**Product**
A floor-mounted six-axis industrial robot arm for machine tending, stacking and press brakes.

**Who needs it and why**
A rental firm lends robot cells to small metalworking shops. Operators change often, arms are moved every few weeks, and programming errors drive them into their end stops.

**Performance**
- Payload 10 kg at the tool flange, gripper included
- Reach 1,450 mm to the wrist centre
- Swing about the base at least 300°, to serve machines on both sides
- At least 150°/s on the three main axes and 300°/s on the three wrist axes
- Repeatability ±0.1 mm
- Two shifts a day, in dust and oil mist

**Handling and safety**
- Mass at most 170 kg; liftable by a workshop crane
- After a full-speed run into an end stop, back at work the same day with no casting or drive replaced
- With the power off the arm stays where it is, and staff can free one axis at a time

**Must fit**
- Cell plate: four M14 threads on a 268 mm square
- Base within 400 x 550 mm, mating plugs not counted
- Grippers to ISO 9409-1-40-4-M6
- At least 10 gripper wires, available on the forearm
- Separate control cabinet, 220 V, 3 kW; all its cables unplug at the base

**Volume, cost and maker**
- 400 arms a year
- Works cost of the arm, without cabinet, at most €9,000
- We are a casting and machining firm. Tooling must pay for itself on one year's arms, and we have no heat treatment in house.

---

**What the loads ask of each axis**

The worst holding case is the arm stretched out level. The payload alone puts 10 × 9.81 × (0.610 + 0.635 + 0.097) = 132 N m on axis 2. The links add at most 9.81 × (17 × 0.305 + 17 × 0.76 + 9 × 1.06 + 2 × 1.29) = 296 N m, for upper arm, elbow, forearm and wrist. That makes 428 N m, on estimated masses. A 2 kW motor through 129:1 gives 6.4 × 129 × 0.8 = 660 N m, so axis 2 holds at 65%.

Axis 3 is tighter. The payload takes 72 N m. A 9 kg forearm at 0.45 m, a 2 kg wrist at 0.68 m and a 17 kg elbow at no more than 0.15 m add about 78 N m. That makes 150 N m of the 167 N m that its reducer is rated for.

With the wrist bent square, axes 4 and 5 each see about 10.5 N m, against 51 and 24. Axis 6 has 21 N m, enough for 10 kg held 0.21 m off centre. Axis 1 is vertical, so its torque goes into acceleration, not weight: 620 N m rated and 1,850 peak.

**Turning the base without a hollow drive**

A hollow reducer with the harness up its middle is the obvious choice. The motor must then stand beside the bore. With a 130 mm flange and a 32 mm bore, its far corners reach 155 mm from the axis, so the drum grows to about 330 mm. That fits the 400 mm limit, but it adds a gear stage and a larger casting, and the cost aim rules it out.

Instead the motor stands upright on the axis, over a solid cycloidal unit, and the drum is 300 mm across. The unit's carrier is bolted to a pedestal in the base, and its case turns with the turret.

The harness goes round the pedestal in two loops, each in a steel spring guard. The strands lie 154 mm apart, so the bends roll at R77, eight diameters of the thickest cable. Axis 1 gets ±170°.

**An upper arm on one side only**

A two-sided arm would have to straddle a forearm 166 mm wide and would need a second bearing, bored in line, at both joints. I hang the arm on the far side, on the reducers' own main bearings. The 38 kg beyond it sits about 88 mm off the axis 2 bearings: 38 × 9.81 × 0.088 = 33 N m. Those bearings stand 40 mm apart, so each takes about 820 N from this.

At its worst roll angle the forearm reaches about 96 mm from the centre plane and the arm begins at 109 mm, so the two pass with 13 mm between them.

**Driving the wrist from inside the forearm**

Motors behind the elbow would lighten the forearm, but they need nested tubes about 415 mm long, with bearings at both ends and more bevel gears. Two 200 W motors across the fork, each with a 5 mm pitch belt, cost less.

Axis 5 is a flat strain wave unit in the near prong. A ball bearing in the far prong slides in its bore, so only the reducer locates the wrist sideways. Axis 6 runs through its belt and a pair of mitre gears to a 50:1 unit, which also divides the gears' play by 50 at the flange. Moving axis 5 turns axis 6 by a fiftieth, and the controller cancels that.

Axis 4 has a hollow strain wave unit, because five cables pass through it. Its 400 W motor sits beside it and drives it by a belt, from 24 teeth to 36.

**Iron below, aluminium above**

Base and turret are ductile iron: stiff, cheap, and not lifted by any axis. Above the shoulder each extra kilogram at the elbow costs axis 2 6 N m, and iron weighs 2.6 times as much as aluminium. Upper arm, elbow, neck, fork and cast covers are therefore A356.

At 400 a year, sand patterns are likelier to pay back than die-casting dies. The large castings mostly have 1° draft, nominal walls of 6 to 9 mm and 3 mm of stock on machined faces. The aluminium links go out for T6 treatment and the iron for stress relief.

The wrist housing is turned from 6061, since it is mostly bores. Flat covers, plates and the plug bracket are laser-cut steel. Gaskets and the loops' liner are die-cut. Shafts, spacers and the tool flange are turned.

**Joints that come apart and go back true**

A pilot centres each reducer, and each reducer's output also has a diamond pin that sets its angle. The arm is held to axis 2 by twelve M10 screws on a 104 mm circle. At 40 kN each and a friction of 0.12 they hold 12 × 40,000 × 0.12 × 0.052 = 3,000 N m, against a peak of 1,960. Washers spread the heads on the aluminium.

Two dowel holes in the foot let an arm return to the same place, if the cell plate is given pins for them. Zero marks on every axis allow recalibration on site.

**Surviving the end stops**

Stretched out and loaded, the arm has about 63 kg m² about axis 1, and its motor's rotor adds about ½ × 2.1 × 0.034² × 121² = 18. At 180°/s that is ½ × 81 × 3.14² = 399 J. A buffered pin under the turret's nose meets a lug on the base. In a full-speed crash the pin is meant to bend, and it is renewed from outside with one M10 screw.

Axes 2, 3 and 5 run into polyurethane buffers 2° past their range. Axis 4 has a bushed pin. Axis 6 carries none of the arm's own cables and has no stop; the controller holds it to ±360°.

**Harness, power-off and batteries**

Three sockets in the rear plate take every cable from the cabinet. Each motor has a spring-applied brake with its own pair of wires, so the cabinet can free one axis alone.

Beyond the turret the harness crosses axes 2 and 3 in outside conduits. Axis 4 twists its cables most: 170° over 0.54 m, or 315° a metre, against the 360° they are made for. Clamps, caps and conduits beyond the turret are split or slit, so a harness with its plugs on can be laid in.

Three cells on a board behind a small door keep the encoders' count. Given a diode each, they can be changed one at a time.

**Assembly and service**

The turret is built up with its reducer, lowered on the base and bolted from below. Motor 1, the axis 2 drive and the upper arm follow, then the elbow, complete with the drives of axes 3 and 4. Neck, fork and wrist come next, then the wrist motors with their belts, the rear plate and the covers. A long key reaches the four fork screws through holes in the fork's root, past the finished wrist.

**Check against the brief**

- Payload 10 kg: met for holding with the load's centre at the flange, by these estimates; axis 3 is the tightest at 90%. A centre 0.1 m further out puts 160 N m on axis 3, too near 167 to be sure until elbow and forearm are weighed. Fast cycles are to be tested.
- Reach: met, 205 + 610 + √(631² + 75²) = 1,450.4 mm. The neck is 104 mm long for this; at 103 mm the arm would miss by 0.6 mm.
- Swing: met, 340° against 300°.
- Speed: met for short moves. The slowest main axis does 165°/s against 150 and the slowest wrist axis 350°/s against 300, with motors at no more than 4,700 of 5,000 rpm. That is above their rated 3,000 rpm, so sustained fast work is to be tested.
- Repeatability and two-shift life: to be tested. The loop cables tighten to about R66 where a bend begins.
- Dust and oil mist: to be tested. Drives have seals, and the elbow, forearm and socket covers have gaskets. The turret's cover and the arm's hatch have none, a 1 mm gap is open between turret and base, and the upper arm also has an open 15 x 32 mm slot and 2 mm slits in its hub caps; it holds only cables and their clamp. If dirt gets in, cover and hatch need gaskets, and the gap, slot and slits need seals.
- Mass: specified at 140 kg; my link-by-link estimate is 153 kg. Both are under 170; to be weighed. Two lifting eyes are fitted, but with the arm upright its centre of mass is about 0.4 m up and the eyes are at 0.29 m. A third sling round the upper arm must steady it, and if that sling is forgotten the arm can tip, so safe lifting by crane is missed. Before release a bolt-on frame that is hooked above the centre of mass must take the eyes' place. It comes off for work, because the upper arm sweeps through there. Its way past the motors and the upper arm, the place of its hook, its section and its bolts in the turret have still to be worked out.
- End-stop crash: not shown. The forces on the pin's bore, the lug, the buffers' seats and the reducers, with the drive still pushing, have to be worked out before release; then to be tested.
- Power off: met. The tightest brake, on axis 3, holds 3.8 × 121 = 460 N m against 150. Freeing one axis needs 24 V and a button in the cabinet. With the mains off the 24 V supply is dead, so a 24 V battery in the cabinet, which that supply keeps charged, feeds the release buttons and nothing else. The largest brake draws 0.9 A, so 2 A h free it for over an hour. Axes 2 and 3 sink when freed, so the arm must be slung first.
- Cell plate: met, four 16 mm holes for M14 on a 268 mm square.
- Gripper flange: met, four M6 on a 40 mm circle, 50 mm spigot, 25 mm recess and 6 mm pin hole.
- Base: met, 321 x 459 mm with its sockets and grease union, against 400 x 550.
- Gripper wires: met, 12 against 10.
- Supply: 220 V met. The motors' ratings add up to 5.55 kW, so 3 kW depends on the cycle; to be tested.
- Cost: not costed. The €9,000 and the patterns' payback over 400 arms both stay open until pieces and tooling are priced. The coaxial base drive, one-sided arm, belt-driven wrist, sand castings and repeated motor sizes serve it.

Two weak spots remain. Changing the axis 1 reducer means lifting the arm off its plate, because the carrier's screws go in from below. And if axis 1 pushes a blocked tool sideways 0.93 m out, the force is 1,850 / 0.933 = 1,983 N, and closer in it is higher. The wrist bearings are not proven for that, so the controller cuts the torque once the arm is blocked; whether it does so in time is to be tested.

The model doesn't yet include the bolt-on lifting frame: it still has the two lifting eyes. The battery board is drawn bare, without cells, holders or diodes.

design.py (build123d, millimetres) builds the pieces and their assembly, and ends with product, the parts list, where each made piece names the folder of its shop programs. Its other words: bodies: what moves as one, the first standing still; joins: how the copies of a body hold; joints: a tree, each at 0 in the pose drawn; couples: gears, screws, belts and cables; cables: drawn only; order: each copy with the way it comes from, and how far; show: about six seconds of the product at work; stands: false if it is held, hung or bolted down; mounted: what a wall, door or bench holds; part_of: the larger machine; yearly: how many are made in a year; spec: the ratings, loads, sizes and flows of such a product; drives: what moves each axis; tools: tool points with their payload; unit: two parts of one bought reducer or screw; tolerances: datums, sizes and fits that matter, by piece. Part 1 of 5:

FILE: design.py
"""Six-axis industrial robot arm: 10 kg at 1,450 mm reach."""

import math
from dataclasses import dataclass, replace
from functools import cache

from build123d import *


# ---------------------------------------------------------------- axes
SHOULDER_AHEAD, SHOULDER_HIGH = 205, 395
ARM_LENGTH, ELBOW_RISE, FOREARM_LENGTH, WRIST_LENGTH = 610, 75, 631, 97
SHOULDER = Vector(-SHOULDER_AHEAD, 0, SHOULDER_HIGH)
ELBOW = SHOULDER + (0, 0, ARM_LENGTH)
WRIST = ELBOW + (-FOREARM_LENGTH, 0, ELBOW_RISE)
RANGES = {1: (-170, 170), 2: (-90, 150), 3: (-155, 65), 4: (-170, 170), 5: (-120, 120), 6: (-360, 360)}  # 2 and 3: + is forward and down
OVERTRAVEL = 2  # degrees from the controller's limit to the buffer

# ---------------------------------------------------------------- foundry and fits
DRAFT, STOCK = 1, 3
EDGE_BREAK = 0.3  # on the cut edges that a hand meets; it is left out of the solids
LEAD_IN = 0.5
PLAY, WIDE_PLAY = 0.03, 0.04  # off a spigot or shaft that slides into an H7 bore; off one over 100 across
TIGHT = 0.02  # of a bearing ring in its bore; half of it on a shaft
PIPE_THREAD = 9.73  # ISO 7, 1/8 inch: every grease port
PITCH = {3: 0.5, 4: 0.7, 5: 0.8, 6: 1, 8: 1.25, PIPE_THREAD: 0.907, 10: 1.5, 12: 1.75, 14: 2, 16: 1.5, 20: 1.5, 22: 1}
TAP_DRILL = {3: 2.5, 4: 3.3, 5: 4.2, 6: 5, 8: 6.8, PIPE_THREAD: 8.6, 10: 8.5, 12: 10.2, 20: 18.5}
CLEARANCE = {3: 3.4, 4: 4.5, 5: 5.5, 6: 6.6, 8: 9, 10: 11, 14: 16}
COUNTERBORE = {3: 6.5, 4: 8, 5: 10}
CAP_HEAD = {3: (5.5, 2.5), 4: (7, 3), 5: (8.5, 4), 6: (10, 5), 8: (13, 6), 10: (16, 8), 14: (21, 12)}  # ISO 4762: head, key
BUTTON_HEAD = {4: (7.6, 2.2, 2.5), 5: (9.5, 2.75, 3)}  # ISO 7380: head, height, key
SUNK_HEAD = {5: (11.2, 3)}  # ISO 10642: head, key
WASHER = {5: (10, 5.3, 1), 6: (11, 6.4, 1.6), 8: (16, 8.4, 1.6), 10: (20, 10.5, 2)}  # ISO 7089, and ISO 7092 for M6: outside, bore, thick
KEY = {10: (3, 1.2, 1.4), 12: (4, 1.5, 1.8), 14: (5, 2, 2.3), 19: (6, 2.5, 2.8), 22: (6, 2.5, 2.8)}  # DIN 6885 by shaft: width, height over the shaft, depth in the hub
POINT = math.tan(math.radians(31))  # height of a 118 degree drill point per radius
ON_FACE = (Align.CENTER, Align.CENTER, Align.MIN)
UP, DOWN, NEAR, FAR, FRONT, REAR = (0, 0, 1), (0, 0, -1), (0, -1, 0), (0, 1, 0), (-1, 0, 0), (1, 0, 0)


# ---------------------------------------------------------------- planes, named for the way they look
def up(z, x=0, y=0):
    return Plane((x, y, z), (1, 0, 0), (0, 0, 1))


def down(z, x=0, y=0):
    return Plane((x, y, z), (1, 0, 0), (0, 0, -1))


def near(y, x=0, z=0):
    return Plane((x, y, z), (1, 0, 0), (0, -1, 0))


def far(y, x=0, z=0):
    return Plane((x, y, z), (1, 0, 0), (0, 1, 0))


def front(x, y=0, z=0):
    return Plane((x, y, z), (0, -1, 0), (-1, 0, 0))


def rear(x, y=0, z=0):
    return Plane((x, y, z), (0, 1, 0), (1, 0, 0))


def turned_over(plane):
    return Plane(plane.origin, plane.x_dir, -plane.z_dir)


def polar(radius, angle):
    return radius * math.cos(math.radians(angle)), radius * math.sin(math.radians(angle))


def radial(radius, angle, z):
    """A plane that looks outward from the Z axis."""
    return Plane((*polar(radius, angle), z), (0, 0, 1), (*polar(1, angle), 0))


def ring(diameter, count, first=None):
    """Spots on a bolt circle; unless told otherwise they straddle the x axis."""
    first = 180 / count if first is None else first
    return tuple(polar(diameter / 2, first + k * 360 / count) for k in range(count))


def grid(xs, ys):
    return tuple((x, y) for y in ys for x in xs)


def flipped(spots):
    """The same spots for a plane that looks the other way."""
    return tuple((x, -y) for x, y in spots)


# ---------------------------------------------------------------- sketches
def outline(circles, grow=0):
    """The sketch that a band takes anticlockwise round circles (x, y, r); a negative r is a hollow."""
    circles = [(Vector(x, y), r + grow) for x, y, r in circles]
    pairs = list(zip(circles, circles[1:] + circles[:1]))
    normals = [math.degrees(math.atan2((b - a).Y, (b - a).X) - math.acos((ra - rb) / (b - a).length)) for (a, ra), (b, rb) in pairs]
    edges = []
    for k, ((a, ra), (b, rb)) in enumerate(pairs):
        came, goes = normals[k - 1], normals[k]
        sweep = (goes - came) % 360 if ra > 0 else -((came - goes) % 360)
        if ra:
            edges.append(Edge.make_three_point_arc(*(a + polar(ra, came + sweep * t) for t in (0, 0.5, 1))))
        edges.append(Edge.make_line(a + polar(ra, goes), b + polar(rb, goes)))
    return Face(Wire(edges))


def corners(x0, x1, y0, y1, r):
    """The circles of a rectangle with round corners."""
    return [(x0 + r, y0 + r, r), (x1 - r, y0 + r, r), (x1 - r, y1 - r, r), (x0 + r, y1 - r, r)]


def profile(points):
    """A half section through (r, z) or (r, z, corner radius), to be revolved about Z."""
    face = Face(Wire.make_polygon([(p[0], p[1]) for p in points]))
    for r, z, radius in (p for p in points if len(p) > 2):
        face = face.fillet_2d(radius, [min(face.vertices(), key=lambda v: math.hypot(v.X - r, v.Y - z))])
    return Plane.XZ * face


def rounded(wide, long, r):
    return outline(corners(-wide / 2, wide / 2, -long / 2, long / 2, r))


def disc(d, x=0, y=0):
    return Face(Wire.make_circle(d / 2, up(0, x, y)))


def sector(inside, outside, half):
    ends = [[polar(r, angle) for angle in (-half, 0, half)] for r in (inside, outside)]
    return Face(Wire([*(Edge.make_three_point_arc(*arc) for arc in ends), *(Edge.make_line(ends[0][k], ends[1][k]) for k in (0, 2))]))


def stations(points, radius):
    """(point, heading) at both ends of a way and of each of its bends, which take the radius or share a short leg."""
    points = [Vector(p) for p in points]
    legs = [b - a for a, b in zip(points, points[1:])]
    wanted = [0, *(radius * math.tan(math.radians(a.get_angle(b)) / 2) for a, b in zip(legs, legs[1:])), 0]
    share = [min(1, leg.length / (a + b)) if a + b else 1 for leg, a, b in zip(legs, wanted, wanted[1:])]
    taken = [0, *(w * min(a, b) for w, a, b in zip(wanted[1:], share, share[1:])), 0]
    found = []
    for k, leg in enumerate(legs):
        way = leg.normalized()
        found += [(points[k] + way * taken[k], way)] + [(points[k + 1] - way * taken[k + 1], way)] * (leg.length - taken[k] - taken[k + 1] > 0.01)
    return found


def rounded_way(points, radius):
    found = stations(points, radius)
    return Wire([Edge.make_line(a, b) if came == goes else Edge.make_tangent_arc(a, came, b) for (a, came), (b, goes) in zip(found, found[1:])])


def lane(way, across, along):
    """The corners of a way for one cable of its bundle, which lies so far off the middle."""
    way = [Vector(p) for p in way]
    first = way[1] - way[0]
    off = Plane((0, 0, 0), first.cross(Vector(UP if first.X or first.Y else FAR)), first).from_local_coords((across, along))
    found = [way[0] + off]
    for before, corner, after in zip(way, way[1:], way[2:]):
        came = (corner - before).normalized()
        mitre = (came + (after - corner).normalized()).normalized()
        found.append(corner + off - came * (off.dot(mitre) / came.dot(mitre)))
        off -= mitre * 2 * off.dot(mitre)
    return found + [way[-1] + off]


# ---------------------------------------------------------------- features
def spun(points, plane=Plane.XY):
    return plane * Solid.revolve(profile(points), 360, Axis.Z)


def tapered(sketch, height, edge=0, taper=DRAFT):
    """A sketch drawn up out of the parting with draft, its top edge rounded."""
    solid = Solid.extrude_taper(sketch, (0, 0, height), taper)
    return solid.fillet(edge, solid.faces().sort_by(Axis.Z)[-1].edges()) if edge else solid


def toward_far(solid, y=0):
    """A solid drawn on the side view and pulled away from the viewer."""
    return (near(y) * solid).mirror(near(y))


def parted(sketch, near_depth, far_depth, near_edge=0, far_edge=0, y=0, taper=DRAFT):
    """A side view drawn out of the parting at y both ways."""
    return (near(y) * tapered(sketch, near_depth, near_edge, taper)).fuse(toward_far(tapered(sketch, far_depth, far_edge, taper), y))


def block(sketch, plane, depth, edge=0):
    """A sketch on a plane, carried straight along its normal."""
    solid = Solid.extrude(sketch, (0, 0, depth))
    return plane * (solid.fillet(edge, [e for f in solid.faces().filter_by(Plane.XY) for e in f.edges()]) if edge else solid)


def blend(part, radius, where=lambda edge: True):
    """Fillets the hollow edges that the last feature has left."""
    fillet([e for e in part.edges(Select.NEW) if where(e)], radius)


@dataclass(frozen=True)
class Seat:
    """A stepped bore under a plane: (diameter, depth, lead-in) from the mouth down."""
    on: Plane
    steps: tuple

    def solid(self):
        points, top = [(0, 2 * STOCK)], 0
        for d, depth, lead in self.steps:
            points += [] if top else [(d / 2 + lead, 2 * STOCK)]
            points += [(d / 2 + lead, top), (d / 2, top - lead)] if lead else [(d / 2, top)] if top else []
            points += [(d / 2, -depth)]
            top = -depth
        return spun(points + [(0, top)], self.on)


@dataclass(frozen=True)
class Holes:
    """Like holes under a plane. depth is how far the drill's full diameter reaches; tap and thread are the thread's size and depth."""
    on: Plane
    spots: tuple
    d: float
    depth: float
    tap: int = 0
    thread: float = 0
    flat: bool = False
    above: float = 0  # metal that stands over the plane

    def solids(self):
        mouth = [(self.tap / 2, self.above), (self.tap / 2, -self.thread), (self.d / 2, -self.thread)] if self.tap else [(self.d / 2, self.above)]
        tip = self.depth + (0 if self.flat else POINT * self.d / 2)
        hole = spun([(0, self.above), *mouth, (self.d / 2, -self.depth), (0, -tip)])
        return [hole.moved(self.on.location * Pos(*spot)) for spot in self.spots]


def tapped(on, spots, d, thread, above=0):
    return Holes(on, spots, TAP_DRILL[d], thread + 2 * PITCH[d], d, thread, above=above)


def tapped_through(on, spots, d, wall, above=0):
    return tapped(on, spots, d, wall + 3 * PITCH[d] + 0.5, above)


def zero_dot(on):
    """An axis stands at zero when the dots on its two links face each other."""
    return Holes(on, ((0, 0),), 3, 0.5)


@dataclass(frozen=True)
class Screws:
    """Like screws on a joint face, which looks toward their heads. wall: the tapped wall, if they go through it; washed: a hardened washer lies under each head."""
    on: Plane
    spots: tuple
    d: int
    length: int
    grip: float
    wall: float = 0
    standard: str = "ISO4762"
    washed: bool = False

    @property
    def head(self):
        return self.grip + (WASHER[self.d][2] if self.washed else 0)

    def moved(self, place):
        return replace(self, on=Plane(place * self.on.location))

    def tapped(self):
        if self.wall:
            return tapped_through(self.on, self.spots, self.d, self.wall)
        return tapped(self.on, self.spots, self.d, self.length - self.head + 2 * PITCH[self.d])

    def clear(self, above=0):
        return Holes(self.on.offset(self.grip), self.spots, CLEARANCE[self.d], self.grip + 0.5, above=above)

    def sunk(self, depth):
        return Holes(self.on.offset(self.grip + depth), self.spots, COUNTERBORE[self.d], depth, flat=True)

    def places(self, height=None):
        return [self.on.location * Pos(x, y, self.head if height is None else height) for x, y in self.spots]


@dataclass(frozen=True)
class Dowel:
    """A pin between two reamed blind holes, which clocks a joint that a pilot centres; sunk is its length under the face."""
    on: Plane
    spot: tuple
    d: int
    length: int
    sunk: float

    def moved(self, place):
        return replace(self, on=Plane(place * self.on.location))

    def under(self):
        return Holes(self.on, (self.spot,), self.d, self.sunk + 1)

    def over(self):
        return Holes(turned_over(self.on), flipped([self.spot]), self.d, self.length - self.sunk + 1)

    def reversed(self):
        """The same pin with its shank in the piece over the face."""
        return Dowel(turned_over(self.on), *flipped([self.spot]), self.d, self.length, self.length - self.sunk)

    def place(self):
        """Its x points away from the pilot."""
        return self.on.location * Pos(*self.spot, -self.sunk) * Rot(0, 0, math.degrees(math.atan2(self.spot[1], self.spot[0])))


def bore(*seats):
    add([seat.solid() for seat in seats], mode=Mode.SUBTRACT)


def drill(*patterns):
    for holes in patterns:
        add(holes.solids(), mode=Mode.SUBTRACT)


def face_off(plane):
    """Takes off all that stands over a plane."""
    split(bisect_by=plane, keep=Keep.BOTTOM)


def keyway(shaft, z0, z1):
    """A DIN 6885 keyway on the +x side of a bore."""
    width, _, depth = KEY[shaft]
    extrude(up(z0) * outline(corners(0, shaft / 2 + depth, -width / 2, width / 2, 0)), z1 - z0, mode=Mode.SUBTRACT)


def key_sketch(shaft, z0, z1):
    """The round-ended outline of a key, seen from the shaft's +x side."""
    r = KEY[shaft][0] / 2
    return outline([(0, z0 + r, r), (0, z1 - r, r)])


# ---------------------------------------------------------------- catalogue sizes of the drives
@dataclass(frozen=True)
class Motor:
    """AC servo motor; the flange face is z = 0, the shaft points to +z and the plugs to -y."""
    flange: int
    body: int
    ear: int
    pilot: int
    pilot_high: int
    circle: int
    screw: int
    shaft: int
    shaft_long: int
    stator: int
    brake: int
    encoder: int
    cap: int
    rotor: int

    @property
    def length(self):
        return self.stator + self.brake + self.encoder

    def screws(self, place, length, wall=0):
        return Screws(turned_over(place), ring(self.circle, 4), self.screw, length, self.ear, wall)


MOTOR_2000 = Motor(130, 122, 12, 110, 5, 145, 8, 22, 55, 112, 40, 46, 82, 68)
MOTOR_750 = Motor(80, 80, 8, 70, 3, 90, 6, 19, 35, 78, 32, 24, 66, 44)
MOTOR_400 = Motor(60, 60, 7, 50, 3, 70, 5, 14, 30, 76, 32, 22, 52, 31)
MOTOR_200 = replace(MOTOR_400, stator=46, brake=30)
PLUG_HIGH = 11  # a motor's plugs over its body


@dataclass(frozen=True)
class Carrier:
    """A cycloidal reducer's output face: an opening over each crank, a group of screws between each two, and a dowel inside the first group."""
    d: int
    cranks: int
    crank_circle: int
    crank_d: int
    circle: int
    group: int
    step: float  # degrees from screw to screw
    first: int  # degrees to the middle of the first group
    dowel: tuple  # radius, diameter, length
    oring: int

    def screws(self):
        return tuple(polar(self.circle / 2, self.first + 360 * k / self.cranks + self.step * (j - (self.group - 1) / 2)) for k in range(self.cranks) for j in range(self.group))

    def openings(self):
        return ring(self.crank_circle, self.cranks, self.first + 180 / self.cranks)


@dataclass(frozen=True)
class Cycloid:
    """Two-stage cycloidal reducer; the case's mounting face is z = 0 and the output looks to +z."""
    flange: int
    thick: int
    pilot: int
    nose: int
    output: int
    case_circle: int
    case_screw: int
    case_length: int
    out_screw: int
    out_length: int
    out_grip: int
    sleeve: int
    ratio: int
    face: Carrier
    back: int = 20

    @property
    def carrier(self):
        return self.face.d

    def case_screws(self, place):
        return Screws(place, ring(self.case_circle, 16), self.case_screw, self.case_length, self.thick)

    def out_screws(self, place, washed=False):
        """They stand inside the face's O-ring, so they are set with sealant."""
        return Screws(place.offset(self.output), self.face.screws(), self.out_screw, self.out_length, self.out_grip, washed=washed)

    def dowel(self, place):
        radius, d, length = self.face.dowel
        return Dowel(place.offset(self.output), polar(radius, self.face.first), d, length, length / 2)


CYCLOID_1 = Cycloid(222, 25, 190, 48, 64, 206, 8, 40, 10, 35, 20, 40, 121, Carrier(160, 3, 68, 48, 124, 4, 17, 60, (42, 10, 24), 145))
CYCLOID_2 = Cycloid(189, 24, 160, 40, 56, 174, 8, 40, 10, 35, 16, 40, 129, Carrier(135, 3, 60, 40, 104, 4, 23, 90, (34, 8, 20), 120))
CYCLOID_3 = Cycloid(145, 20, 120, 30, 45, 133, 6, 35, 8, 30, 16, 30, 121, Carrier(105, 2, 48, 34, 78, 5, 25, 0, (26, 6, 16), 92))
LIP_SEAL = {40: (58, 8), 30: (45, 7)}  # DIN 3760 by shaft: outside, width
SEAL_GRIP = 0.3  # of a rubber seal, buffer or plug in or on its seat
SEAL_WASHER = (10, 6.7, 1)  # bonded seal M6: it keeps the grease from passing an input gear's screw
GREASE_PLUG_LONG, GREASE_WAY = 8, 6  # DIN 906 taper plug; the drilled ways behind it


def grease_port(on, depth, above=0):
    """A taper thread, tapped to gauge for one plug or hose end, and its tapping drill carried on to the depth."""
    return replace(tapped(on, ((0, 0),), PIPE_THREAD, GREASE_PLUG_LONG + 2, above), depth=depth)


def motor_seat(place, motor, sleeve, wall):
    """Pilot, lip seal seat and way for the input gear under a motor's flange."""
    seal, width = LIP_SEAL[sleeve]
    floor = motor.pilot_high + 1
    return Seat(turned_over(place), ((motor.pilot, floor, LEAD_IN), (seal, floor + width + 1, LEAD_IN), (sleeve + 6, wall + 1, 0)))


# ---------------------------------------------------------------- harness ways
BUNDLE_D, LEADS_D, STRAND_D = 23.5, 18.5, 22  # as their ties draw them up: the cables for axes 3 to 6; those for axes 1 and 2; each half of all, in the base
GUARD_D = 25  # the spring round each half
CLIP_FOOT, CLIP_TAB, CLIP_UNDER, CLIP_BAND, CLIP_PITCH = (24, 10), 2, 7, (4.8, 2), 14  # a saddle with a tie between its two screws
LOOP_R, LOOP_CLIP_AT, LOOP_TURN = 128, 38, 133  # the axis 1 loops: radius; degrees from the rear to their clips and to their bends
LOOP_BAND, BAND_ANGLES = (4.6, 0.5), [side * LOOP_CLIP_AT + step for side in (-1, 1) for step in (-3, 3)]  # wide, thick; two hold each upper strand
TRAY_HALF, TRAY_THICK = 26, 10  # degrees each way from the rear: a ledge in the base carries the upper strand that passes the rear box
LINER = (276, 194, 2)
TURRET_CLIP_AT = 81
DUCT_AT, DUCT_D = 148, 38  # from axes 2 and 3 to where the harness leaves turret and elbow
INSERT_SQUEEZE, CABLE_SQUEEZE, INSERT_COLLAR = 1, 0.5, 2  # a clamp's rubber insert is so much larger than its bore, and each of its holes so much smaller than its cable
HARNESS_INSERT, WRIST_INSERT = (30, 30), (24, 16)  # their clamps' bores and lengths
BUNDLE_CABLES = (8, 6, 7, 6, 7, 6, 7, 6, 6.5, 3)  # motor and encoder of axes 3 to 6, the tool's, the arm's earth
TIED_LANES, CLAMPED_LANES = (((0, 0), *ring(d, 8, 0), polar(d / 2 + 2.5, -22.5)) for d in (17, 20))  # where they lie in a tie and in an insert
HOLDER_PITCH, HOLDER_FLANGE, HOLDER_D, HOLDER_HIGH, SWIVEL_HIGH, HOLDER_SOCKET = 56, 5, 44, 51, 20, 13
HOLDER_GRIP_AT, HOLDER_LUGS = HOLDER_FLANGE + HARNESS_INSERT[1] / 2, (52, 28, 16)
HOLDER_SCREWS = Screws(Plane.XY, grid((0,), (-HOLDER_PITCH / 2, HOLDER_PITCH / 2)), 5, 16, HOLDER_FLANGE, 12)
HOLDER_CLAMP_SCREWS = Screws(near(0, 0, HOLDER_GRIP_AT), grid((-20.5, 20.5), (0,)), 4, 25, HOLDER_LUGS[1] / 2)


def clip_screws(face, places, under=0, wall=0):
    """Two for each clip; places are the clips' middles and headings on the face, under is what lies between them and it."""
    spots = tuple(tuple(Vector(*middle) + polar(side * CLIP_PITCH / 2, heading))[:2] for middle, heading in places for side in (-1, 1))
    return Screws(face, spots, 5, 10 + under, CLIP_TAB + under, wall)


LOOP_CLIPS = [(polar(LOOP_R, side * LOOP_CLIP_AT), side * (LOOP_CLIP_AT + 90)) for side in (-1, 1)]
TURRET_CLIPS = [((0, side * TURRET_CLIP_AT), 0) for side in (-1, 1)]


# ================================================================ base: origin on axis 1, on the floor
PAD_HIGH, FOOT_TOP, FOOT_HALF, FOOT_CORNER = 8, 28, 156, 16
PADS = ((-FOOT_HALF, -78), (92, 172))  # from, to along x
PAD_WIDE = 70
FLOOR_PITCH, FLOOR_SPOT, FLOOR_SEAT = 268, 32, 27
DRUM_D, SEAM, BASE_WALL, BASE_FLOOR = 300, 200, 6, 19
BOX_TOP, BOX_END, BOX_NECK, BOX_FLARE, BOX_BEND, BOX_WALL = 162, 285, 96, 187, 22, 8
BOX_RIM, BOX_RIM_DEEP = 18, 15
LUG_END, LUG_WIDE = 182, 24
PEDESTAL_D, PEDESTAL_WALL, PEDESTAL_RIM = 172, 10, 5
CYCLOID_1_AT = down(187)
PEDESTAL_SEAT = CYCLOID_1_AT.origin.Z - CYCLOID_1.output
PEDESTAL_UNDER = PEDESTAL_SEAT - CYCLOID_1.out_grip
PLATE_THICK, GASKET_THICK, GASKET_SQUEEZED = 4, 1, 0.85
SUMP_D, SUMP_DEEP, HOSE_HIGH, HOSE_HOLE_D = 60, 2, 64, 18  # old grease leaves axis 1 by a hose to the far side of the box
SLOPE, OUTLET_HIGH = math.tan(math.radians(DRAFT)), 80
OUTLET_AT = Plane((240, FOOT_HALF - SLOPE * (OUTLET_HIGH - PAD_HIGH), OUTLET_HIGH), (1, 0, 0), (0, 1, SLOPE))  # square to the drafted wall
OUTLET_WALL = BOX_WALL - SLOPE * (BASE_FLOOR - PAD_HIGH)
UNION_THREAD, UNION_SHANK, UNION_HEAD, UNION_FLATS, UNION_NUT = 16, 20, 10, 22, 6  # a bulkhead union takes the hose at one end and the plug at the other
ZERO_PIN_AT = 161  # a 6 mm pin through the turret's mark enters the lug when axis 1 stands at zero
EARTH_LUG, EARTH_WASHER = (8, 4.3, 0.8), (8, 4.3, 1)

BASE_PILOT = Seat(up(PEDESTAL_SEAT + PEDESTAL_RIM), ((CYCLOID_1.carrier, PEDESTAL_RIM, LEAD_IN), (SUMP_D, PEDESTAL_RIM + SUMP_DEEP, 0)))
BASE_HEAD_SEAT = Seat(down(PEDESTAL_UNDER - STOCK), ((CYCLOID_1.face.circle + 20, STOCK, 0),))
AXIS_1_OUT_SCREWS, AXIS_1_DOWEL = CYCLOID_1.out_screws(CYCLOID_1_AT), CYCLOID_1.dowel(CYCLOID_1_AT)
FLOOR_BOLTS = Screws(up(0), grid((-FLOOR_PITCH / 2, FLOOR_PITCH / 2), (-FLOOR_PITCH / 2, FLOOR_PITCH / 2)), 14, 45, FLOOR_SEAT + 2.5)
FLOOR_SPOTS = [Seat(up(FOOT_TOP, x, y), ((FLOOR_SPOT, FOOT_TOP - FLOOR_SEAT, 0),)) for x, y in FLOOR_BOLTS.spots]
FLOOR_DOWELS = Holes(down(0), ((-100, -134), (108, 134)), 10, 16)
BASE_DRAINS = Holes(down(PAD_HIGH), ring(230, 3, 60), 9, BASE_FLOOR - PAD_HIGH + 1)
SUMP_HOLE = grease_port(down(PEDESTAL_UNDER), CYCLOID_1.out_grip)
HOSE_HOLE = Holes(rear(PEDESTAL_D / 2 + 4, 0, HOSE_HIGH), ((0, 0),), HOSE_HOLE_D, PEDESTAL_WALL + 6)
OUTLET_HOLE = Holes(OUTLET_AT, ((0, 0),), UNION_THREAD + 0.5, BOX_WALL + 2, above=1)
BASE_ZERO_HOLE = Holes(up(SEAM), ((ZERO_PIN_AT, 0),), 6, 12)
BASE_EARTH_SCREW = Screws(rear(204, 124, 120), ((0, 0),), 4, 6, EARTH_LUG[2] + EARTH_WASHER[2], standard="ISO7380")
BASE_EARTH = tapped(near(-FOOT_HALF, -136, PAD_HIGH), ((0, 0),), 6, 6)
BASE_CLIP_SCREWS = clip_screws(up(BASE_FLOOR), LOOP_CLIPS, LINER[2], BASE_FLOOR - PAD_HIGH)
BASE_CLIP_HOLES = tapped_through(down(PAD_HIGH), BASE_CLIP_SCREWS.spots, 5, BASE_FLOOR - PAD_HIGH)
BOX_TOP_HOLES = tapped(up(BOX_TOP), grid((211, 267), (-110, -10)), 6, 8)
PLATE_AT = rear(BOX_END + GASKET_SQUEEZED, 0, (PAD_HIGH + BOX_TOP) / 2)
PLATE_SIZE, PLATE_CORNER = (304, 150), 6
PLATE_SCREWS = Screws(PLATE_AT.offset(-GASKET_SQUEEZED), grid((-144, -48, 48, 144), (-68, 68)), 5, 12, PLATE_THICK + GASKET_SQUEEZED, standard="ISO7380")


def box_plan(end):
    """The rear box from above: narrow at the drum, flaring to the foot's width."""
    half = [(90, -BOX_NECK + 10, 10), (BOX_FLARE - BOX_BEND, -BOX_NECK - BOX_BEND, -BOX_BEND),
            (BOX_FLARE + BOX_BEND, -FOOT_HALF + BOX_BEND, BOX_BEND), (end - 10, -FOOT_HALF + 10, 10)]
    return half + [(x, -y, r) for x, y, r in reversed(half)]


@cache
def base_skin():
    """The base as moulded, solid, with its stock."""
    foot_plan = outline(corners(-FOOT_HALF, BOX_END + 30, -FOOT_HALF, FOOT_HALF, FOOT_CORNER))
    drum_foot = DRUM_D / 2 + SLOPE * (SEAM - FOOT_TOP)
    with BuildPart() as base:
        revolve(profile([(0, PAD_HIGH), (drum_foot + SLOPE * (FOOT_TOP - PAD_HIGH), PAD_HIGH), (DRUM_D / 2 - SLOPE * STOCK, SEAM + STOCK), (0, SEAM + STOCK)]))
        add(up(PAD_HIGH) * tapered(outline(box_plan(BOX_END + 30)), BOX_TOP - PAD_HIGH, 6))
        blend(base, 10, lambda e: e.center().Z > FOOT_TOP)
        extrude(up(PAD_HIGH) * disc(3 * DRUM_D), FOOT_TOP - PAD_HIGH)
        blend(base, 8, lambda e: e.center().Z > PAD_HIGH + 1)
        add(up(PAD_HIGH) * tapered(foot_plan, SEAM), mode=Mode.INTERSECT)
        add(up(BOX_TOP - 10) * tapered(outline(corners(140, LUG_END, -LUG_WIDE / 2 - 1, LUG_WIDE / 2 + 1, 4)), SEAM + STOCK - BOX_TOP + 10))
        blend(base, 4, lambda e: e.center().Z < SEAM)
        for x0, x1 in PADS:
            for y0 in (-FOOT_HALF, FOOT_HALF - PAD_WIDE):
                add(down(PAD_HIGH) * tapered(outline(corners(x0, x1, y0, y0 + PAD_WIDE, FOOT_CORNER)), PAD_HIGH + STOCK, taper=8))
        for x, y in FLOOR_BOLTS.spots:
            add(up(FOOT_TOP - 1, x, y) * tapered(disc(FLOOR_SPOT - 2), STOCK, taper=8))
        face_off(rear(BOX_END + STOCK))
    return base.part


@cache
def base_room():
    """The cores: the harness room round the pedestal, the rear box and the pedestal's hollow, with their prints."""
    hollow = PEDESTAL_D / 2 - PEDESTAL_WALL
    inside, top = DRUM_D / 2 - BASE_WALL, PEDESTAL_SEAT + STOCK
    half = PLATE_SIZE[0] / 2 - BOX_RIM + 2
    with BuildPart() as room:
        revolve(profile([(0, top), (CYCLOID_1.carrier / 2 - STOCK, top), (CYCLOID_1.carrier / 2 - STOCK, top + PEDESTAL_RIM), (PEDESTAL_D / 2, top + PEDESTAL_RIM),
                         (PEDESTAL_D / 2 + 3, BASE_FLOOR, 6), (inside + 3, BASE_FLOOR, 6), (inside, SEAM + STOCK), (inside - 2, SEAM + 30), (0, SEAM + 30)]))
        box = tapered(outline(box_plan(BOX_END - BOX_RIM_DEEP + BOX_WALL), -BOX_WALL), BOX_TOP - BOX_WALL - BASE_FLOOR, 4)
        add(up(BASE_FLOOR) * box)
        extrude(rear(BOX_END - 2 * BOX_RIM_DEEP) * outline(corners(-half, half, PAD_HIGH + BOX_RIM, BOX_TOP - BOX_RIM, 10)), 2 * BOX_RIM_DEEP + 25)
        for x, y in BOX_TOP_HOLES.spots:
            add(down(BOX_TOP, x, y) * tapered(disc(18), 15, 2, 5), mode=Mode.SUBTRACT)
        add(block(sector(LOOP_R - GUARD_D / 2 + 1, DRUM_D / 2 + 5, TRAY_HALF), down(SEAM - GUARD_D - 3), TRAY_THICK, 4), mode=Mode.SUBTRACT)
        extrude(BASE_EARTH_SCREW.on * disc(14), -13, mode=Mode.SUBTRACT)
        revolve(profile([(0, -20), (hollow + 1, -20), (hollow + 3, PAD_HIGH), (hollow, PEDESTAL_UNDER - STOCK, 3), (0, PEDESTAL_UNDER - STOCK)]))
    return room.part


def make_base():
    with BuildPart() as base:
        add(base_skin())
        add(base_room(), mode=Mode.SUBTRACT)
        for plane in (down(0), up(SEAM), rear(BOX_END)):
            face_off(plane)
        extrude(BASE_PILOT.on * disc(PEDESTAL_D + 10), 2 * STOCK, mode=Mode.SUBTRACT)
        bore(BASE_PILOT, BASE_HEAD_SEAT, *FLOOR_SPOTS)
        drill(FLOOR_BOLTS.clear(), AXIS_1_OUT_SCREWS.clear(), FLOOR_DOWELS, BASE_DRAINS, SUMP_HOLE, BASE_EARTH, BASE_CLIP_HOLES, BOX_TOP_HOLES)
        drill(AXIS_1_DOWEL.over(), BASE_ZERO_HOLE, HOSE_HOLE, OUTLET_HOLE, BASE_EARTH_SCREW.tapped(), PLATE_SCREWS.tapped())
    return base.part


def make_loop_liner():
    """The axis 1 loops roll on it, not on the casting; it is open at the rear, to pass the tray."""
    outside, inside, thick = LINER
    with BuildPart() as liner:
        with BuildSketch():
            add(sector(inside / 2, outside / 2, 180 - TRAY_HALF - 2).rotate(Axis.Z, 180))
            with Locations(*BASE_DRAINS.spots):
                Circle(BASE_DRAINS.d / 2, mode=Mode.SUBTRACT)
            with Locations(*BASE_CLIP_SCREWS.spots):
                Circle(CLEARANCE[5] / 2, mode=Mode.SUBTRACT)
        extrude(amount=thick)
    return liner.part


# ================================================================ turret: origin on axis 1, on the floor
SKIRT, SHELF, TURRET_WALL = SEAM + 1, 258, 9
COLLAR_D, POCKET_D = 220, 208
COLLAR_RIM = ((-122, 419), (0, 335), (90, 299))  # three points of its falling arc
BLOCK_FRONT, BLOCK_HALF, BLOCK_TOP, PASSAGE_HALF = 70, 80, 301, 62
MARK_END, MARK_TOP, MARK_WIDE = 172, 221, 24
BOSS_R, NOSE_R, CHEEK_NEAR, CHEEK_FAR = 99, 215, 30, 76
CHEEK_BACK = (150, -105)  # its rear corner, from axis 2
FINGER_WIDE, FINGER_TOP = 30, 108
ZERO_GROOVE, ZERO_FACE = (2.5, 1.5), 106  # wide, deep; where the marks of turret and elbow end, facing the arm's
EYE_AT, EYE_SEAT, EYE_PAD = 137, 259, 34
EYE_BOSS = 44  # wide and deep, tying the eye to the reducer's ring
# The far eye's pad lies lower, in a cast recess that the ring can turn in, so that the upper arm clears it over the stroke of its buffer
FAR_EYE_SEAT, FAR_EYE_RECESS, FAR_EYE_BOSS = 247, 52, (66, 48)
RING_D, RING_SEAT = 228, CYCLOID_1_AT.origin.Z
MOTOR_1_AT = Plane((0, 0, 234), (0, 1, 0), (0, 0, -1))
MOTOR_2_AT = Plane(SHOULDER + (0, -CHEEK_NEAR - 1, 0), (-1, 0, 0), (0, 1, 0))
CYCLOID_2_AT = far(CHEEK_FAR + 2, SHOULDER.X, SHOULDER.Z)
MOTOR_WALL = 25  # under both large motors
COVER_THICK = 2

# ---- the upper arm's outline, which the stops are set to
ARM_HUBS, ARM_WAIST, ARM_WAIST_AT, ARM_FLANK_R = (98, 80), 120, 350, 1500
ARM_NEAR = 113
HORN_TOP, HORN_ROOF, BUFFER_Y = 174, HOLDER_SCREWS.wall, 147


@dataclass(frozen=True)
class Horn:
    """A hollow post beside axis 2 or 3, in the sector that the upper arm never enters. Each flank bears a buffer that meets the arm's flat flank,
    and the harness leaves by its top. It is drawn on the side view about its axis, and stands on +x until it is turned to its heading."""
    axis: int
    heading: float
    along: int  # from the axis to where the arm strikes
    waist: int  # and to the arm's waist
    buffer: tuple  # diameter, height, stud
    wall: int
    foot: int

    @property
    def across(self):
        return ARM_WAIST / 2 + ARM_FLANK_R - math.sqrt(ARM_FLANK_R**2 - (self.waist - self.along) ** 2)

    @property
    def duct(self):
        return polar(DUCT_AT, self.heading)

    def flank(self):
        """The middle of the buffer's seat on the +y flank, and the angle at which that flank runs outward."""
        low, high = RANGES[self.axis]
        arm = 180 - (high - low) / 2 - OVERTRAVEL
        angle = arm + math.degrees(math.asin((self.waist - self.along) / ARM_FLANK_R))
        return Vector(self.along, -self.across).rotate(Axis.Z, arm) + polar(self.buffer[1], angle - 90), angle

    def sketch(self, grow=0):
        (seat, angle), corner = self.flank(), 5
        inner, outer = (seat + polar(side * self.buffer[0] / 2, angle) + polar(corner, angle - 90) for side in (-1, 1))
        circles = [(inner.X, -inner.Y, corner), (outer.X, -outer.Y, corner), (DUCT_AT, 0, DUCT_D / 2 + 11), (outer.X, outer.Y, corner), (inner.X, inner.Y, corner)]
        return outline(circles, grow).rotate(Axis.Z, self.heading)

    def skin(self):
        grow = (BUFFER_Y - self.foot) * math.tan(math.radians(DRAFT))
        parts = (self.sketch(grow), disc(DUCT_D + 18 + 2 * grow, *self.duct))
        return [toward_far(tapered(sketch, HORN_TOP - self.foot, 2), self.foot) for sketch in parts]

    def room(self):
        """With its print, which leaves the duct."""
        hollow = Face(self.sketch().outer_wire().offset_2d(-self.wall))
        return block(hollow, near(HORN_TOP - HORN_ROOF), HORN_TOP - HORN_ROOF - self.foot).fuse(
            spun([(0, self.foot), (DUCT_D / 2, self.foot), (DUCT_D / 2, HORN_TOP), (DUCT_D / 2 - 2, HORN_TOP + 22), (0, HORN_TOP + 22)], far(0, *self.duct)))

    def top(self):
        """Under the conduit's holder, with x pointing away from the axis."""
        (x, z), (a, b) = self.duct, polar(1, self.heading)
        return Plane((x, HORN_TOP, z), (a, 0, b), (0, 1, 0))

    def seats(self):
        """Under the two buffers; they lean with the draft."""
        seat, angle = self.flank()
        places = ((Vector(seat.X, side * seat.Y).rotate(Axis.Z, self.heading), polar(1, self.heading + side * (angle + 90))) for side in (-1, 1))
        return [Plane((at.X, BUFFER_Y, at.Y), z_dir=(a, math.tan(math.radians(DRAFT)), b)) for at, (a, b) in places]

    def holes(self, place=Location()):
        """For the holder's screws, and for the two buffers' studs."""
        return [HOLDER_SCREWS.moved(place * self.top().location).tapped(), *(tapped_through(Plane(place * seat.location), ((0, 0),), self.buffer[2], self.wall) for seat in self.seats())]


TURRET_HORN = Horn(2, sum(RANGES[2]) / 2 - 90, 118, ARM_WAIST_AT, (50, 20, 10), 11, 58)
# The axis 1 stop is a pin that is let into the nose; a crash at full speed bends it, and it is then renewed
AXIS_1_STOP_AT, STOP_D, STOP_HIGH, BUFFER_HIGH = 169, 22, 27, 19
STOP_SLEEVE_D, STOP_SLEEVE_HIGH, STOP_SLEEVE_SUNK = 18, 17, 20
DRIVER_WIDE, DRIVER_THICK, DRIVER_OPEN, DRIVER_NOTCH = 22, 5, 30, 1.5  # it is open so many degrees each way from the rear, where the cables rise
DRIVER_SPACER, DRIVER_SPOT_DEEP = (10, 5.3, 12), 7  # four hang it under the eyes' bosses

TURRET_PILOT_1 = Seat(CYCLOID_1_AT, ((CYCLOID_1.pilot, CYCLOID_1.back + 2, 1),))
TURRET_PILOT_2 = Seat(CYCLOID_2_AT, ((CYCLOID_2.pilot, CYCLOID_2.back + 2, 1), (CYCLOID_2.pilot - 4, 34, 0)))
MOTOR_1_SPOT = Seat(turned_over(MOTOR_1_AT).offset(STOCK), ((176, STOCK, 0),))
MOTOR_1_SEAT = motor_seat(MOTOR_1_AT, MOTOR_2000, CYCLOID_1.sleeve, MOTOR_WALL)
MOTOR_2_SEAT = motor_seat(MOTOR_2_AT, MOTOR_2000, CYCLOID_2.sleeve, MOTOR_WALL)
AXIS_1_CASE_SCREWS, AXIS_2_CASE_SCREWS = CYCLOID_1.case_screws(CYCLOID_1_AT), CYCLOID_2.case_screws(CYCLOID_2_AT)
DRIVER_AT = down(SEAM + DRIVER_THICK)
DRIVER_SCREWS = Screws(DRIVER_AT.offset(-DRIVER_SPACER[2]), ring(2 * LOOP_R, 2, 85.5) + ring(2 * LOOP_R, 2, 94.5), 5, 25, DRIVER_SPACER[2] + DRIVER_THICK, standard="ISO10642")
DRIVER_SPOTS = Holes(DRIVER_SCREWS.on.offset(DRIVER_SPOT_DEEP), DRIVER_SCREWS.spots, DRIVER_SPACER[0] + 2, DRIVER_SPOT_DEEP, flat=True)
DRIVER_BORES, DRIVER_SINK = Holes(up(DRIVER_THICK), DRIVER_SCREWS.spots, CLEARANCE[DRIVER_SCREWS.d], DRIVER_THICK + 1), SUNK_HEAD[DRIVER_SCREWS.d][0]
MOTOR_1_SCREWS, MOTOR_2_SCREWS = MOTOR_2000.screws(MOTOR_1_AT, 25), MOTOR_2000.screws(MOTOR_2_AT, 25)
AXIS_1_STOP_SEAT = Seat(down(SKIRT, -AXIS_1_STOP_AT), ((STOP_SLEEVE_D, STOP_SLEEVE_SUNK, LEAD_IN),))
AXIS_1_STOP_SCREWS = Screws(AXIS_1_STOP_SEAT.on.offset(-STOP_SLEEVE_SUNK), ((0, 0),), 10, 50, STOP_SLEEVE_SUNK + STOP_SLEEVE_HIGH)
TURRET_COVER_SCREWS = Screws(up(BLOCK_TOP), grid((85, 119), (-71, 71)), 5, 12, COVER_THICK)
TURRET_CLIP_SCREWS = clip_screws(up(MOTOR_1_AT.origin.Z), TURRET_CLIPS)
TURRET_PLUG_1 = grease_port(up(MOTOR_1_AT.origin.Z, 76), MOTOR_WALL + 1)
TURRET_PLUG_2 = grease_port(front(SHOULDER.X - BOSS_R + 1, 20, SHOULDER.Z), 14, above=2)
POCKET_DRAIN = Holes(far(DRUM_D / 2, 14, MOTOR_1_AT.origin.Z + 4), ((0, 0),), 8, DRUM_D / 2 - 87)  # from motor 1's seat, through the far eye's boss
TURRET_ZERO_HOLE = Holes(down(SKIRT), BASE_ZERO_HOLE.spots, BASE_ZERO_HOLE.d, MARK_TOP - SKIRT + 2)
FINGER_DOT = zero_dot(near(0, SHOULDER.X, SHOULDER.Z + (BOSS_R + FINGER_TOP) / 2))
EYE_HOLES = [tapped(up(z), ((0, y),), 12, 26) for y, z in ((-EYE_AT, EYE_SEAT), (EYE_AT, FAR_EYE_SEAT))]
EYE_FLATS = [corners(-EYE_PAD / 2 - 4, EYE_PAD / 2 + 4, y, y + 60, 10.5) for y in (-COLLAR_D / 2 - 62, COLLAR_D / 2 + 2)]


def from_shoulder(circles):
    return [(SHOULDER.X + x, SHOULDER.Z + z, r) for x, z, r in circles]


def cheek_sketch():
    """The shoulder's side view: the boss, and the nose that sweeps down from it to the drum."""
    centre, low = Vector(NOSE_R - BOSS_R, 0), SKIRT - STOCK - 2 - SHOULDER_HIGH
    toe, heel = 180 - math.degrees(math.asin(low / NOSE_R)), Vector(*CHEEK_BACK)
    leave = math.degrees(math.atan2(heel.Y, heel.X) + math.acos(BOSS_R / heel.length))
    nose = [centre + polar(NOSE_R, a) for a in (180, (180 + toe) / 2, toe)]
    boss = [Vector(*polar(BOSS_R, a)) for a in (leave, 90, 180)]
    back = Wire.make_polygon([nose[-1], (heel.X, low), heel, boss[0]], close=False)
    return Pos(SHOULDER.X, SHOULDER.Z) * Face(Wire([Edge.make_three_point_arc(*boss), Edge.make_three_point_arc(*nose), *back.edges()]))


def collar_sketch():
    """The side view that the collar's rim is cut to."""
    (x0, z0), _, (x1, z1) = COLLAR_RIM
    sides = Wire.make_polygon([(x0, z0), (-170, z0), (-170, 150), (170, 150), (170, z1), (x1, z1)], close=False)
    return Face(Wire([*sides.edges(), Edge.make_three_point_arc(*reversed(COLLAR_RIM))]))


def drum_section(top):
    """(r, z) of the drum, its shelf and the collar."""
    return [(DRUM_D / 2, SKIRT - 40), (DRUM_D / 2, SHELF - 2, 10), (COLLAR_D / 2, SHELF + 1, 10), (COLLAR_D / 2, top)]


@cache
def turret_skin():
    """The turret as moulded, solid, with its stock."""
    low, deep, tall = SKIRT - STOCK, SKIRT - 40, SHOULDER_HIGH + 125
    drum, cheek = Solid.make_cylinder(DRUM_D / 2, tall, up(deep)), parted(cheek_sketch(), CHEEK_NEAR, CHEEK_FAR, 6, 4)
    with BuildPart() as turret:
        revolve(profile([(0, deep), *drum_section(tall), (0, tall)]))
        extrude(up(deep) * outline(corners(BLOCK_FRONT, DRUM_D, -BLOCK_HALF, BLOCK_HALF, 0)), tall - deep)
        blend(turret, 6, lambda e: deep + 1 < e.center().Z < tall - 1)
        add(drum, mode=Mode.INTERSECT)
        add(cheek)
        blend(turret, 8)
        add(parted(collar_sketch(), 160, 160), mode=Mode.INTERSECT)
        add(parted(outline(corners(BLOCK_FRONT, 170, 230, BLOCK_TOP + STOCK + 1, 0)), BLOCK_HALF, BLOCK_HALF) & drum)
        add(cheek)
        add(parted(outline(corners(140, MARK_END + STOCK, low - 4, MARK_TOP, 3)), MARK_WIDE / 2, MARK_WIDE / 2, 2, 2))
        add(toward_far(tapered(outline(from_shoulder(corners(-FINGER_WIDE / 2, FINGER_WIDE / 2, BOSS_R - 4, FINGER_TOP, 3))), ZERO_FACE, 1)))
        add(near(-CHEEK_NEAR + 1) * tapered(outline(from_shoulder(corners(-66, 66, -66, 66, 16))), STOCK + 2, taper=5))
        add(toward_far(tapered(disc(CYCLOID_2.flange + 2, SHOULDER.X, SHOULDER.Z), 13, taper=2), CHEEK_FAR - 8))
        add([Pos(SHOULDER) * solid for solid in TURRET_HORN.skin()])
        add(parted(outline(corners(-EYE_PAD / 2, EYE_PAD / 2, SHELF - 12, EYE_SEAT + STOCK + 1, 3)), DRUM_D / 2 - 1.5, DRUM_D / 2 - 1.5, taper=0.7))
        recess = outline(corners(-FAR_EYE_RECESS / 2, FAR_EYE_RECESS / 2, FAR_EYE_SEAT - STOCK, SHELF + 30, 8))
        add(near(DRUM_D / 2 + 1) * tapered(recess, (DRUM_D - COLLAR_D) / 2, 6), mode=Mode.SUBTRACT)
        add(toward_far(tapered(outline(corners(-EYE_PAD / 2, EYE_PAD / 2, FAR_EYE_SEAT - 12, FAR_EYE_SEAT + STOCK + 1, 3)), (DRUM_D - COLLAR_D) / 2 - 1.5), COLLAR_D / 2))
        face_off(down(low))
        extrude(up(RING_SEAT - STOCK) * disc(RING_D), low - RING_SEAT + STOCK)
    return turret.part


@cache
def turret_room():
    """The cores: motor pocket, harness ways, hollow nose and horn, and both reducer rooms, with their prints."""
    inside, floor = DRUM_D / 2 - TURRET_WALL, MOTOR_1_AT.origin.Z + STOCK
    pilot, roof = CYCLOID_1.pilot / 2 - STOCK, RING_SEAT + CYCLOID_1.back + 2 - STOCK
    way, seat = CYCLOID_1.sleeve / 2, CYCLOID_2_AT.origin.Y
    with BuildPart() as room:
        revolve(profile([(RING_D / 2, SKIRT - 8), (inside, SKIRT - 8), (inside, SHELF - 11, 6), (RING_D / 2, SHELF - 11, 6)]))
        for y, wide, deep in ((-EYE_AT, EYE_BOSS, EYE_BOSS), (EYE_AT, *FAR_EYE_BOSS)):
            add(block(outline(corners(-wide / 2, wide / 2, EYE_SEAT - deep, EYE_SEAT + 10, 6)), near(y + 30), 60), mode=Mode.SUBTRACT)
        revolve(profile([(0, RING_SEAT - 8), (pilot, RING_SEAT - 8), (pilot, roof, 3), (way, roof), (way, floor), (POCKET_D / 2, floor, 6), (POCKET_D / 2, 440), (0, 440)]))
        passage = block(outline(corners(BLOCK_FRONT, 160, -PASSAGE_HALF, PASSAGE_HALF, 0)), up(floor + 6), BLOCK_TOP + 25 - floor)
        add(passage & Solid.make_cylinder(inside - 0.5, 200, up(floor)))
        nose = [(-44, -108, 11), (8, -146, 15), (56, -172, -37), (102, -116, 19), (76, -96, 14), (0, 0, -BOSS_R + 2)]
        add(block(outline(from_shoulder(nose)), near(CHEEK_FAR - TURRET_WALL - 1), CHEEK_FAR + CHEEK_NEAR - 2 * TURRET_WALL - 1, 4))
        add(Pos(SHOULDER) * TURRET_HORN.room() - spun([(0, SKIRT), *drum_section(400), (0, 400)]))
        wall, bore_r = MOTOR_2_AT.origin.Y + MOTOR_WALL, CYCLOID_2.pilot / 2 - 5
        add(spun([(0, -55), (way - 2, -55), (way, wall), (BOSS_R - 13, wall, 6), (BOSS_R - 13, seat - 33, 6), (bore_r, seat - 33), (bore_r, seat + STOCK),
                  (bore_r - 2, seat + 30), (0, seat + 30)], far(0, SHOULDER.X, SHOULDER.Z)))
    return room.part

def make_turret():
    with BuildPart() as turret:
        add(turret_skin())
        add(turret_room(), mode=Mode.SUBTRACT)
        add(spun([(RING_D / 2, 0), (260, 0), (260, 20), (0, 20), (0, SKIRT - RING_SEAT), (RING_D / 2, SKIRT - RING_SEAT)], down(SKIRT)), mode=Mode.SUBTRACT)
        face_off(rear(MARK_END))
        extrude(up(BLOCK_TOP) * outline(corners(BLOCK_FRONT, 170, -100, 100, 0)), 20, mode=Mode.SUBTRACT)
        extrude(turned_over(MOTOR_2_AT) * outline(corners(-70, 70, -70, 70, 0)), 2 * STOCK, mode=Mode.SUBTRACT)
        extrude(CYCLOID_2_AT * disc(CYCLOID_2.flange + 3), 40, mode=Mode.SUBTRACT)
        extrude(far(ZERO_FACE - ZERO_GROOVE[1], SHOULDER.X, SHOULDER.Z + BOSS_R) * outline(corners(-ZERO_GROOVE[0] / 2, ZERO_GROOVE[0] / 2, -12, 6, 0)), 3, mode=Mode.SUBTRACT)
        for hole, flat in zip(EYE_HOLES, EYE_FLATS):
            extrude(hole.on * outline(flat), 16, mode=Mode.SUBTRACT)
        bore(MOTOR_1_SPOT, TURRET_PILOT_1, TURRET_PILOT_2, AXIS_1_STOP_SEAT)
        bore(MOTOR_1_SEAT, MOTOR_2_SEAT)
        drill(*(s.tapped() for s in (AXIS_1_CASE_SCREWS, AXIS_2_CASE_SCREWS, DRIVER_SCREWS, MOTOR_1_SCREWS, MOTOR_2_SCREWS, AXIS_1_STOP_SCREWS, TURRET_COVER_SCREWS, TURRET_CLIP_SCREWS)))
        drill(*TURRET_HORN.holes(Pos(SHOULDER)), TURRET_PLUG_1, TURRET_PLUG_2, *EYE_HOLES, DRIVER_SPOTS, POCKET_DRAIN, TURRET_ZERO_HOLE, FINGER_DOT)
    return turret.part


def make_loop_driver():
    """A roof over both loops, which turns with the turret; its ends are notched for the bands that hold their guards."""
    with BuildPart() as driver:
        with BuildSketch():
            add(sector(LOOP_R - DRIVER_WIDE / 2, LOOP_R + DRIVER_WIDE / 2, 180 - DRIVER_OPEN).rotate(Axis.Z, 180))
            fillet(vertices(), 3)
            with Locations(*(Rot(0, 0, angle) * Pos(LOOP_R + side * DRIVER_WIDE / 2, 0) for angle in BAND_ANGLES for side in (-1, 1))):
                RectangleRounded(2 * DRIVER_NOTCH, LOOP_BAND[0] + 1.4, 0.5, mode=Mode.SUBTRACT)
        extrude(amount=DRIVER_THICK)
        bore(*(Seat(up(DRIVER_THICK, *spot), ((DRIVER_BORES.d, DRIVER_BORES.depth, (DRIVER_SINK - DRIVER_BORES.d) / 2),)) for spot in DRIVER_BORES.spots))
    return driver.part


# ================================================================ upper arm: origin on axis 2
ARM_PARTING, ARM_FAR, ARM_DIP, ARM_WALL = 140, 198, 14, 8
ARM_EDGES = (13, 20)  # near and far
SLOT_AT, SLOT_SIZE = 302, (15, 32)
ARM_PADS, ARM_PAD_WIDE, ARM_PAD_FACE = ((96, 131), (ARM_LENGTH - 108, ARM_LENGTH - 68)), 37, ARM_NEAR - 4
ARM_GROOVES = ((ARM_PADS[0][0] - 3, ARM_PADS[0][1] - 11), (ARM_PADS[1][0] + 5, ARM_PADS[1][1] + 3))  # each runs out toward its hub
CAP_D, CAP_SEAT, CAP_OPENING, CAP_CIRCLE = 148, ARM_FAR + 3, 126, 136
CYCLOID_3_Y = 74
ARM_UNITS = ((CYCLOID_2, far(CYCLOID_2_AT.origin.Y)), (CYCLOID_3, far(CYCLOID_3_Y, 0, ARM_LENGTH)))
ARM_OUT_SCREWS, ARM_DOWELS = [c.out_screws(place, washed=True) for c, place in ARM_UNITS], [c.dowel(place) for c, place in ARM_UNITS]
ELBOW_HORN = Horn(3, 90 - sum(RANGES[3]) / 2, 88, ARM_LENGTH - ARM_WAIST_AT, (40, 16, 8), 9, 72)
STRIKER_WALL, STRIKER_R = 16, 80  # the flanks swell inward where the buffers meet them
ARM_PILOTS = (Seat(near(ARM_NEAR), ((CYCLOID_2.pilot + 6, 7, 0), (CYCLOID_2.carrier, ARM_OUT_SCREWS[0].on.origin.Y - ARM_NEAR, 1))),
              Seat(near(ARM_NEAR, 0, ARM_LENGTH), ((CYCLOID_3.pilot, 1, 0), (CYCLOID_3.carrier, ARM_OUT_SCREWS[1].on.origin.Y - ARM_NEAR, LEAD_IN))))
ARM_OPENINGS = [Seat(far(CAP_SEAT, 0, s.on.origin.Z), ((CAP_OPENING, CAP_SEAT - s.on.origin.Y - s.grip, LEAD_IN),)) for s in ARM_OUT_SCREWS]
WELL_D, WELL_DEEP = 36, 2  # a cast well on each side of a hub, round the plugged hole that it is clamped by for machining
ARM_PLUGS = [grease_port(s.on.offset(s.grip - WELL_DEEP), s.grip) for s in ARM_OUT_SCREWS]
OUTLET_ANGLES, OUTLET_RIB = (30, 270), 22  # old grease leaves axes 2 and 3 over a crank, through a rib, by the hub's rim
ARM_OUTLETS = [grease_port(Plane(s.on.location * radial(hub - 1, angle, s.grip / 2).location), GREASE_PLUG_LONG + 4, above=2) for s, hub, angle in zip(ARM_OUT_SCREWS, ARM_HUBS, OUTLET_ANGLES)]
ARM_GREASE_WAYS = [way for (c, _), s, port, hub, angle in zip(ARM_UNITS, ARM_OUT_SCREWS, ARM_OUTLETS, ARM_HUBS, OUTLET_ANGLES) for way in
                   (Holes(port.on, ((0, 0),), GREASE_WAY, hub - c.face.crank_circle / 2 - 3, above=2), Holes(turned_over(s.on), (polar(c.face.crank_circle / 2 + 6, -angle),), GREASE_WAY, s.grip / 2))]
ARM_EARTH_ANGLE, ARM_EARTH_AT = 150, 50
ARM_EARTH_SCREW = replace(BASE_EARTH_SCREW, on=Plane(ARM_OUT_SCREWS[0].on.offset(CYCLOID_2.out_grip).location * Rot(0, 0, ARM_EARTH_ANGLE) * Pos(ARM_EARTH_AT, 0)))
# Half way between the hubs the harness is clamped on two bosses behind the slot, under a hatch in the far wall
CLAMP_SIZE, CLAMP_PITCH, CLAMP_PLATE = (59, 42, HARNESS_INSERT[1]), 40, (57, 3)  # DIN 3015-1, group 4
CLAMP_SEAT, CLAMP_BOSS, CLAMP_CHANNEL = far(ARM_NEAR + 18, 0, ARM_LENGTH / 2), (16, 40), CLAMP_SIZE[2] + 0.4
CLAMP_SCREWS = Screws(CLAMP_SEAT, grid((-CLAMP_PITCH / 2, CLAMP_PITCH / 2), (0,)), 6, 55, CLAMP_SIZE[1] + CLAMP_PLATE[1])
HATCH, HATCH_PAD, HATCH_RIM = (72, 90, 12), (88, 124, 14), 15  # opening and pad: wide, long, corner; the wall round the opening
HATCH_AT = far(ARM_FAR - ARM_DIP + 3, 0, ARM_LENGTH / 2)
HATCH_SCREWS = Screws(HATCH_AT, grid((-26, 26), (-53, 53)), 5, 12, COVER_THICK, HATCH_RIM, "ISO7380")
CAP_SCREWS = Screws(Plane.XY, ring(CAP_CIRCLE, 6), 4, 12, 4)
CAP_PLACES = [seat.on.location for seat in ARM_OPENINGS]


def zero_groove(face, span):
    """Along the face's y. An axis stands at zero when a key 2.5 x 5.8 x 10, laid in the arm's groove, slides on into that of the other link."""
    wide, deep = ZERO_GROOVE
    extrude(face * outline([(0, y, wide / 2) for y in span]), -deep, mode=Mode.SUBTRACT)


def arm_body(wall):
    """The waisted arm, or with a wall the room in it: flat toward the turret, hollowed between the hubs on the far side."""
    flank = ARM_WAIST / 2 + ARM_FLANK_R
    sketch = outline([(0, 0, ARM_HUBS[0]), (flank, ARM_WAIST_AT, -ARM_FLANK_R), (0, ARM_LENGTH, ARM_HUBS[1]), (-flank, ARM_WAIST_AT, -ARM_FLANK_R)], -wall)
    back = toward_far(tapered(sketch, 70), ARM_PARTING)
    radius = (ARM_LENGTH / 2 + 60) ** 2 / (2 * ARM_DIP)
    back -= Solid.make_cylinder(radius + wall, 300, rear(-150, ARM_FAR - ARM_DIP + radius, ARM_LENGTH / 2))
    back = back.solid()
    back = back.fillet(ARM_EDGES[1] - wall, max(back.faces(), key=lambda f: f.center().Y).edges())
    return back.fuse(near(ARM_PARTING) * tapered(sketch, ARM_PARTING - ARM_NEAR - wall, ARM_EDGES[0] - wall))


@cache
def arm_skin():
    """The upper arm as moulded, solid, with its stock."""
    with BuildPart() as arm:
        add(arm_body(0))
        for z0, z1 in ARM_PADS:
            add(near(ARM_NEAR + 1) * tapered(outline(corners(-ARM_PAD_WIDE / 2, ARM_PAD_WIDE / 2, z0, z1, 4)), ARM_NEAR + 1 - ARM_PAD_FACE + STOCK, taper=8))
            blend(arm, 2)
        add(HATCH_AT.offset(-ARM_WALL) * tapered(rounded(*HATCH_PAD), ARM_WALL + STOCK, taper=2))
        for seat, screws in zip(ARM_PILOTS, ARM_OUT_SCREWS):
            z, floor = screws.on.origin.Z, screws.on.origin.Y
            add(toward_far(tapered(disc(CAP_D + 2, 0, z), CAP_SEAT + STOCK - ARM_FAR + 26, taper=1.5), ARM_FAR - 26))
            r = seat.steps[-1][0] / 2 - STOCK
            add(spun([(0, ARM_NEAR - 1), (r, ARM_NEAR - 1), (r - 1, floor - STOCK), (WELL_D / 2 + 1, floor - STOCK), (WELL_D / 2, floor + WELL_DEEP), (0, floor + WELL_DEEP)], far(0, 0, z)), mode=Mode.SUBTRACT)
    return arm.part
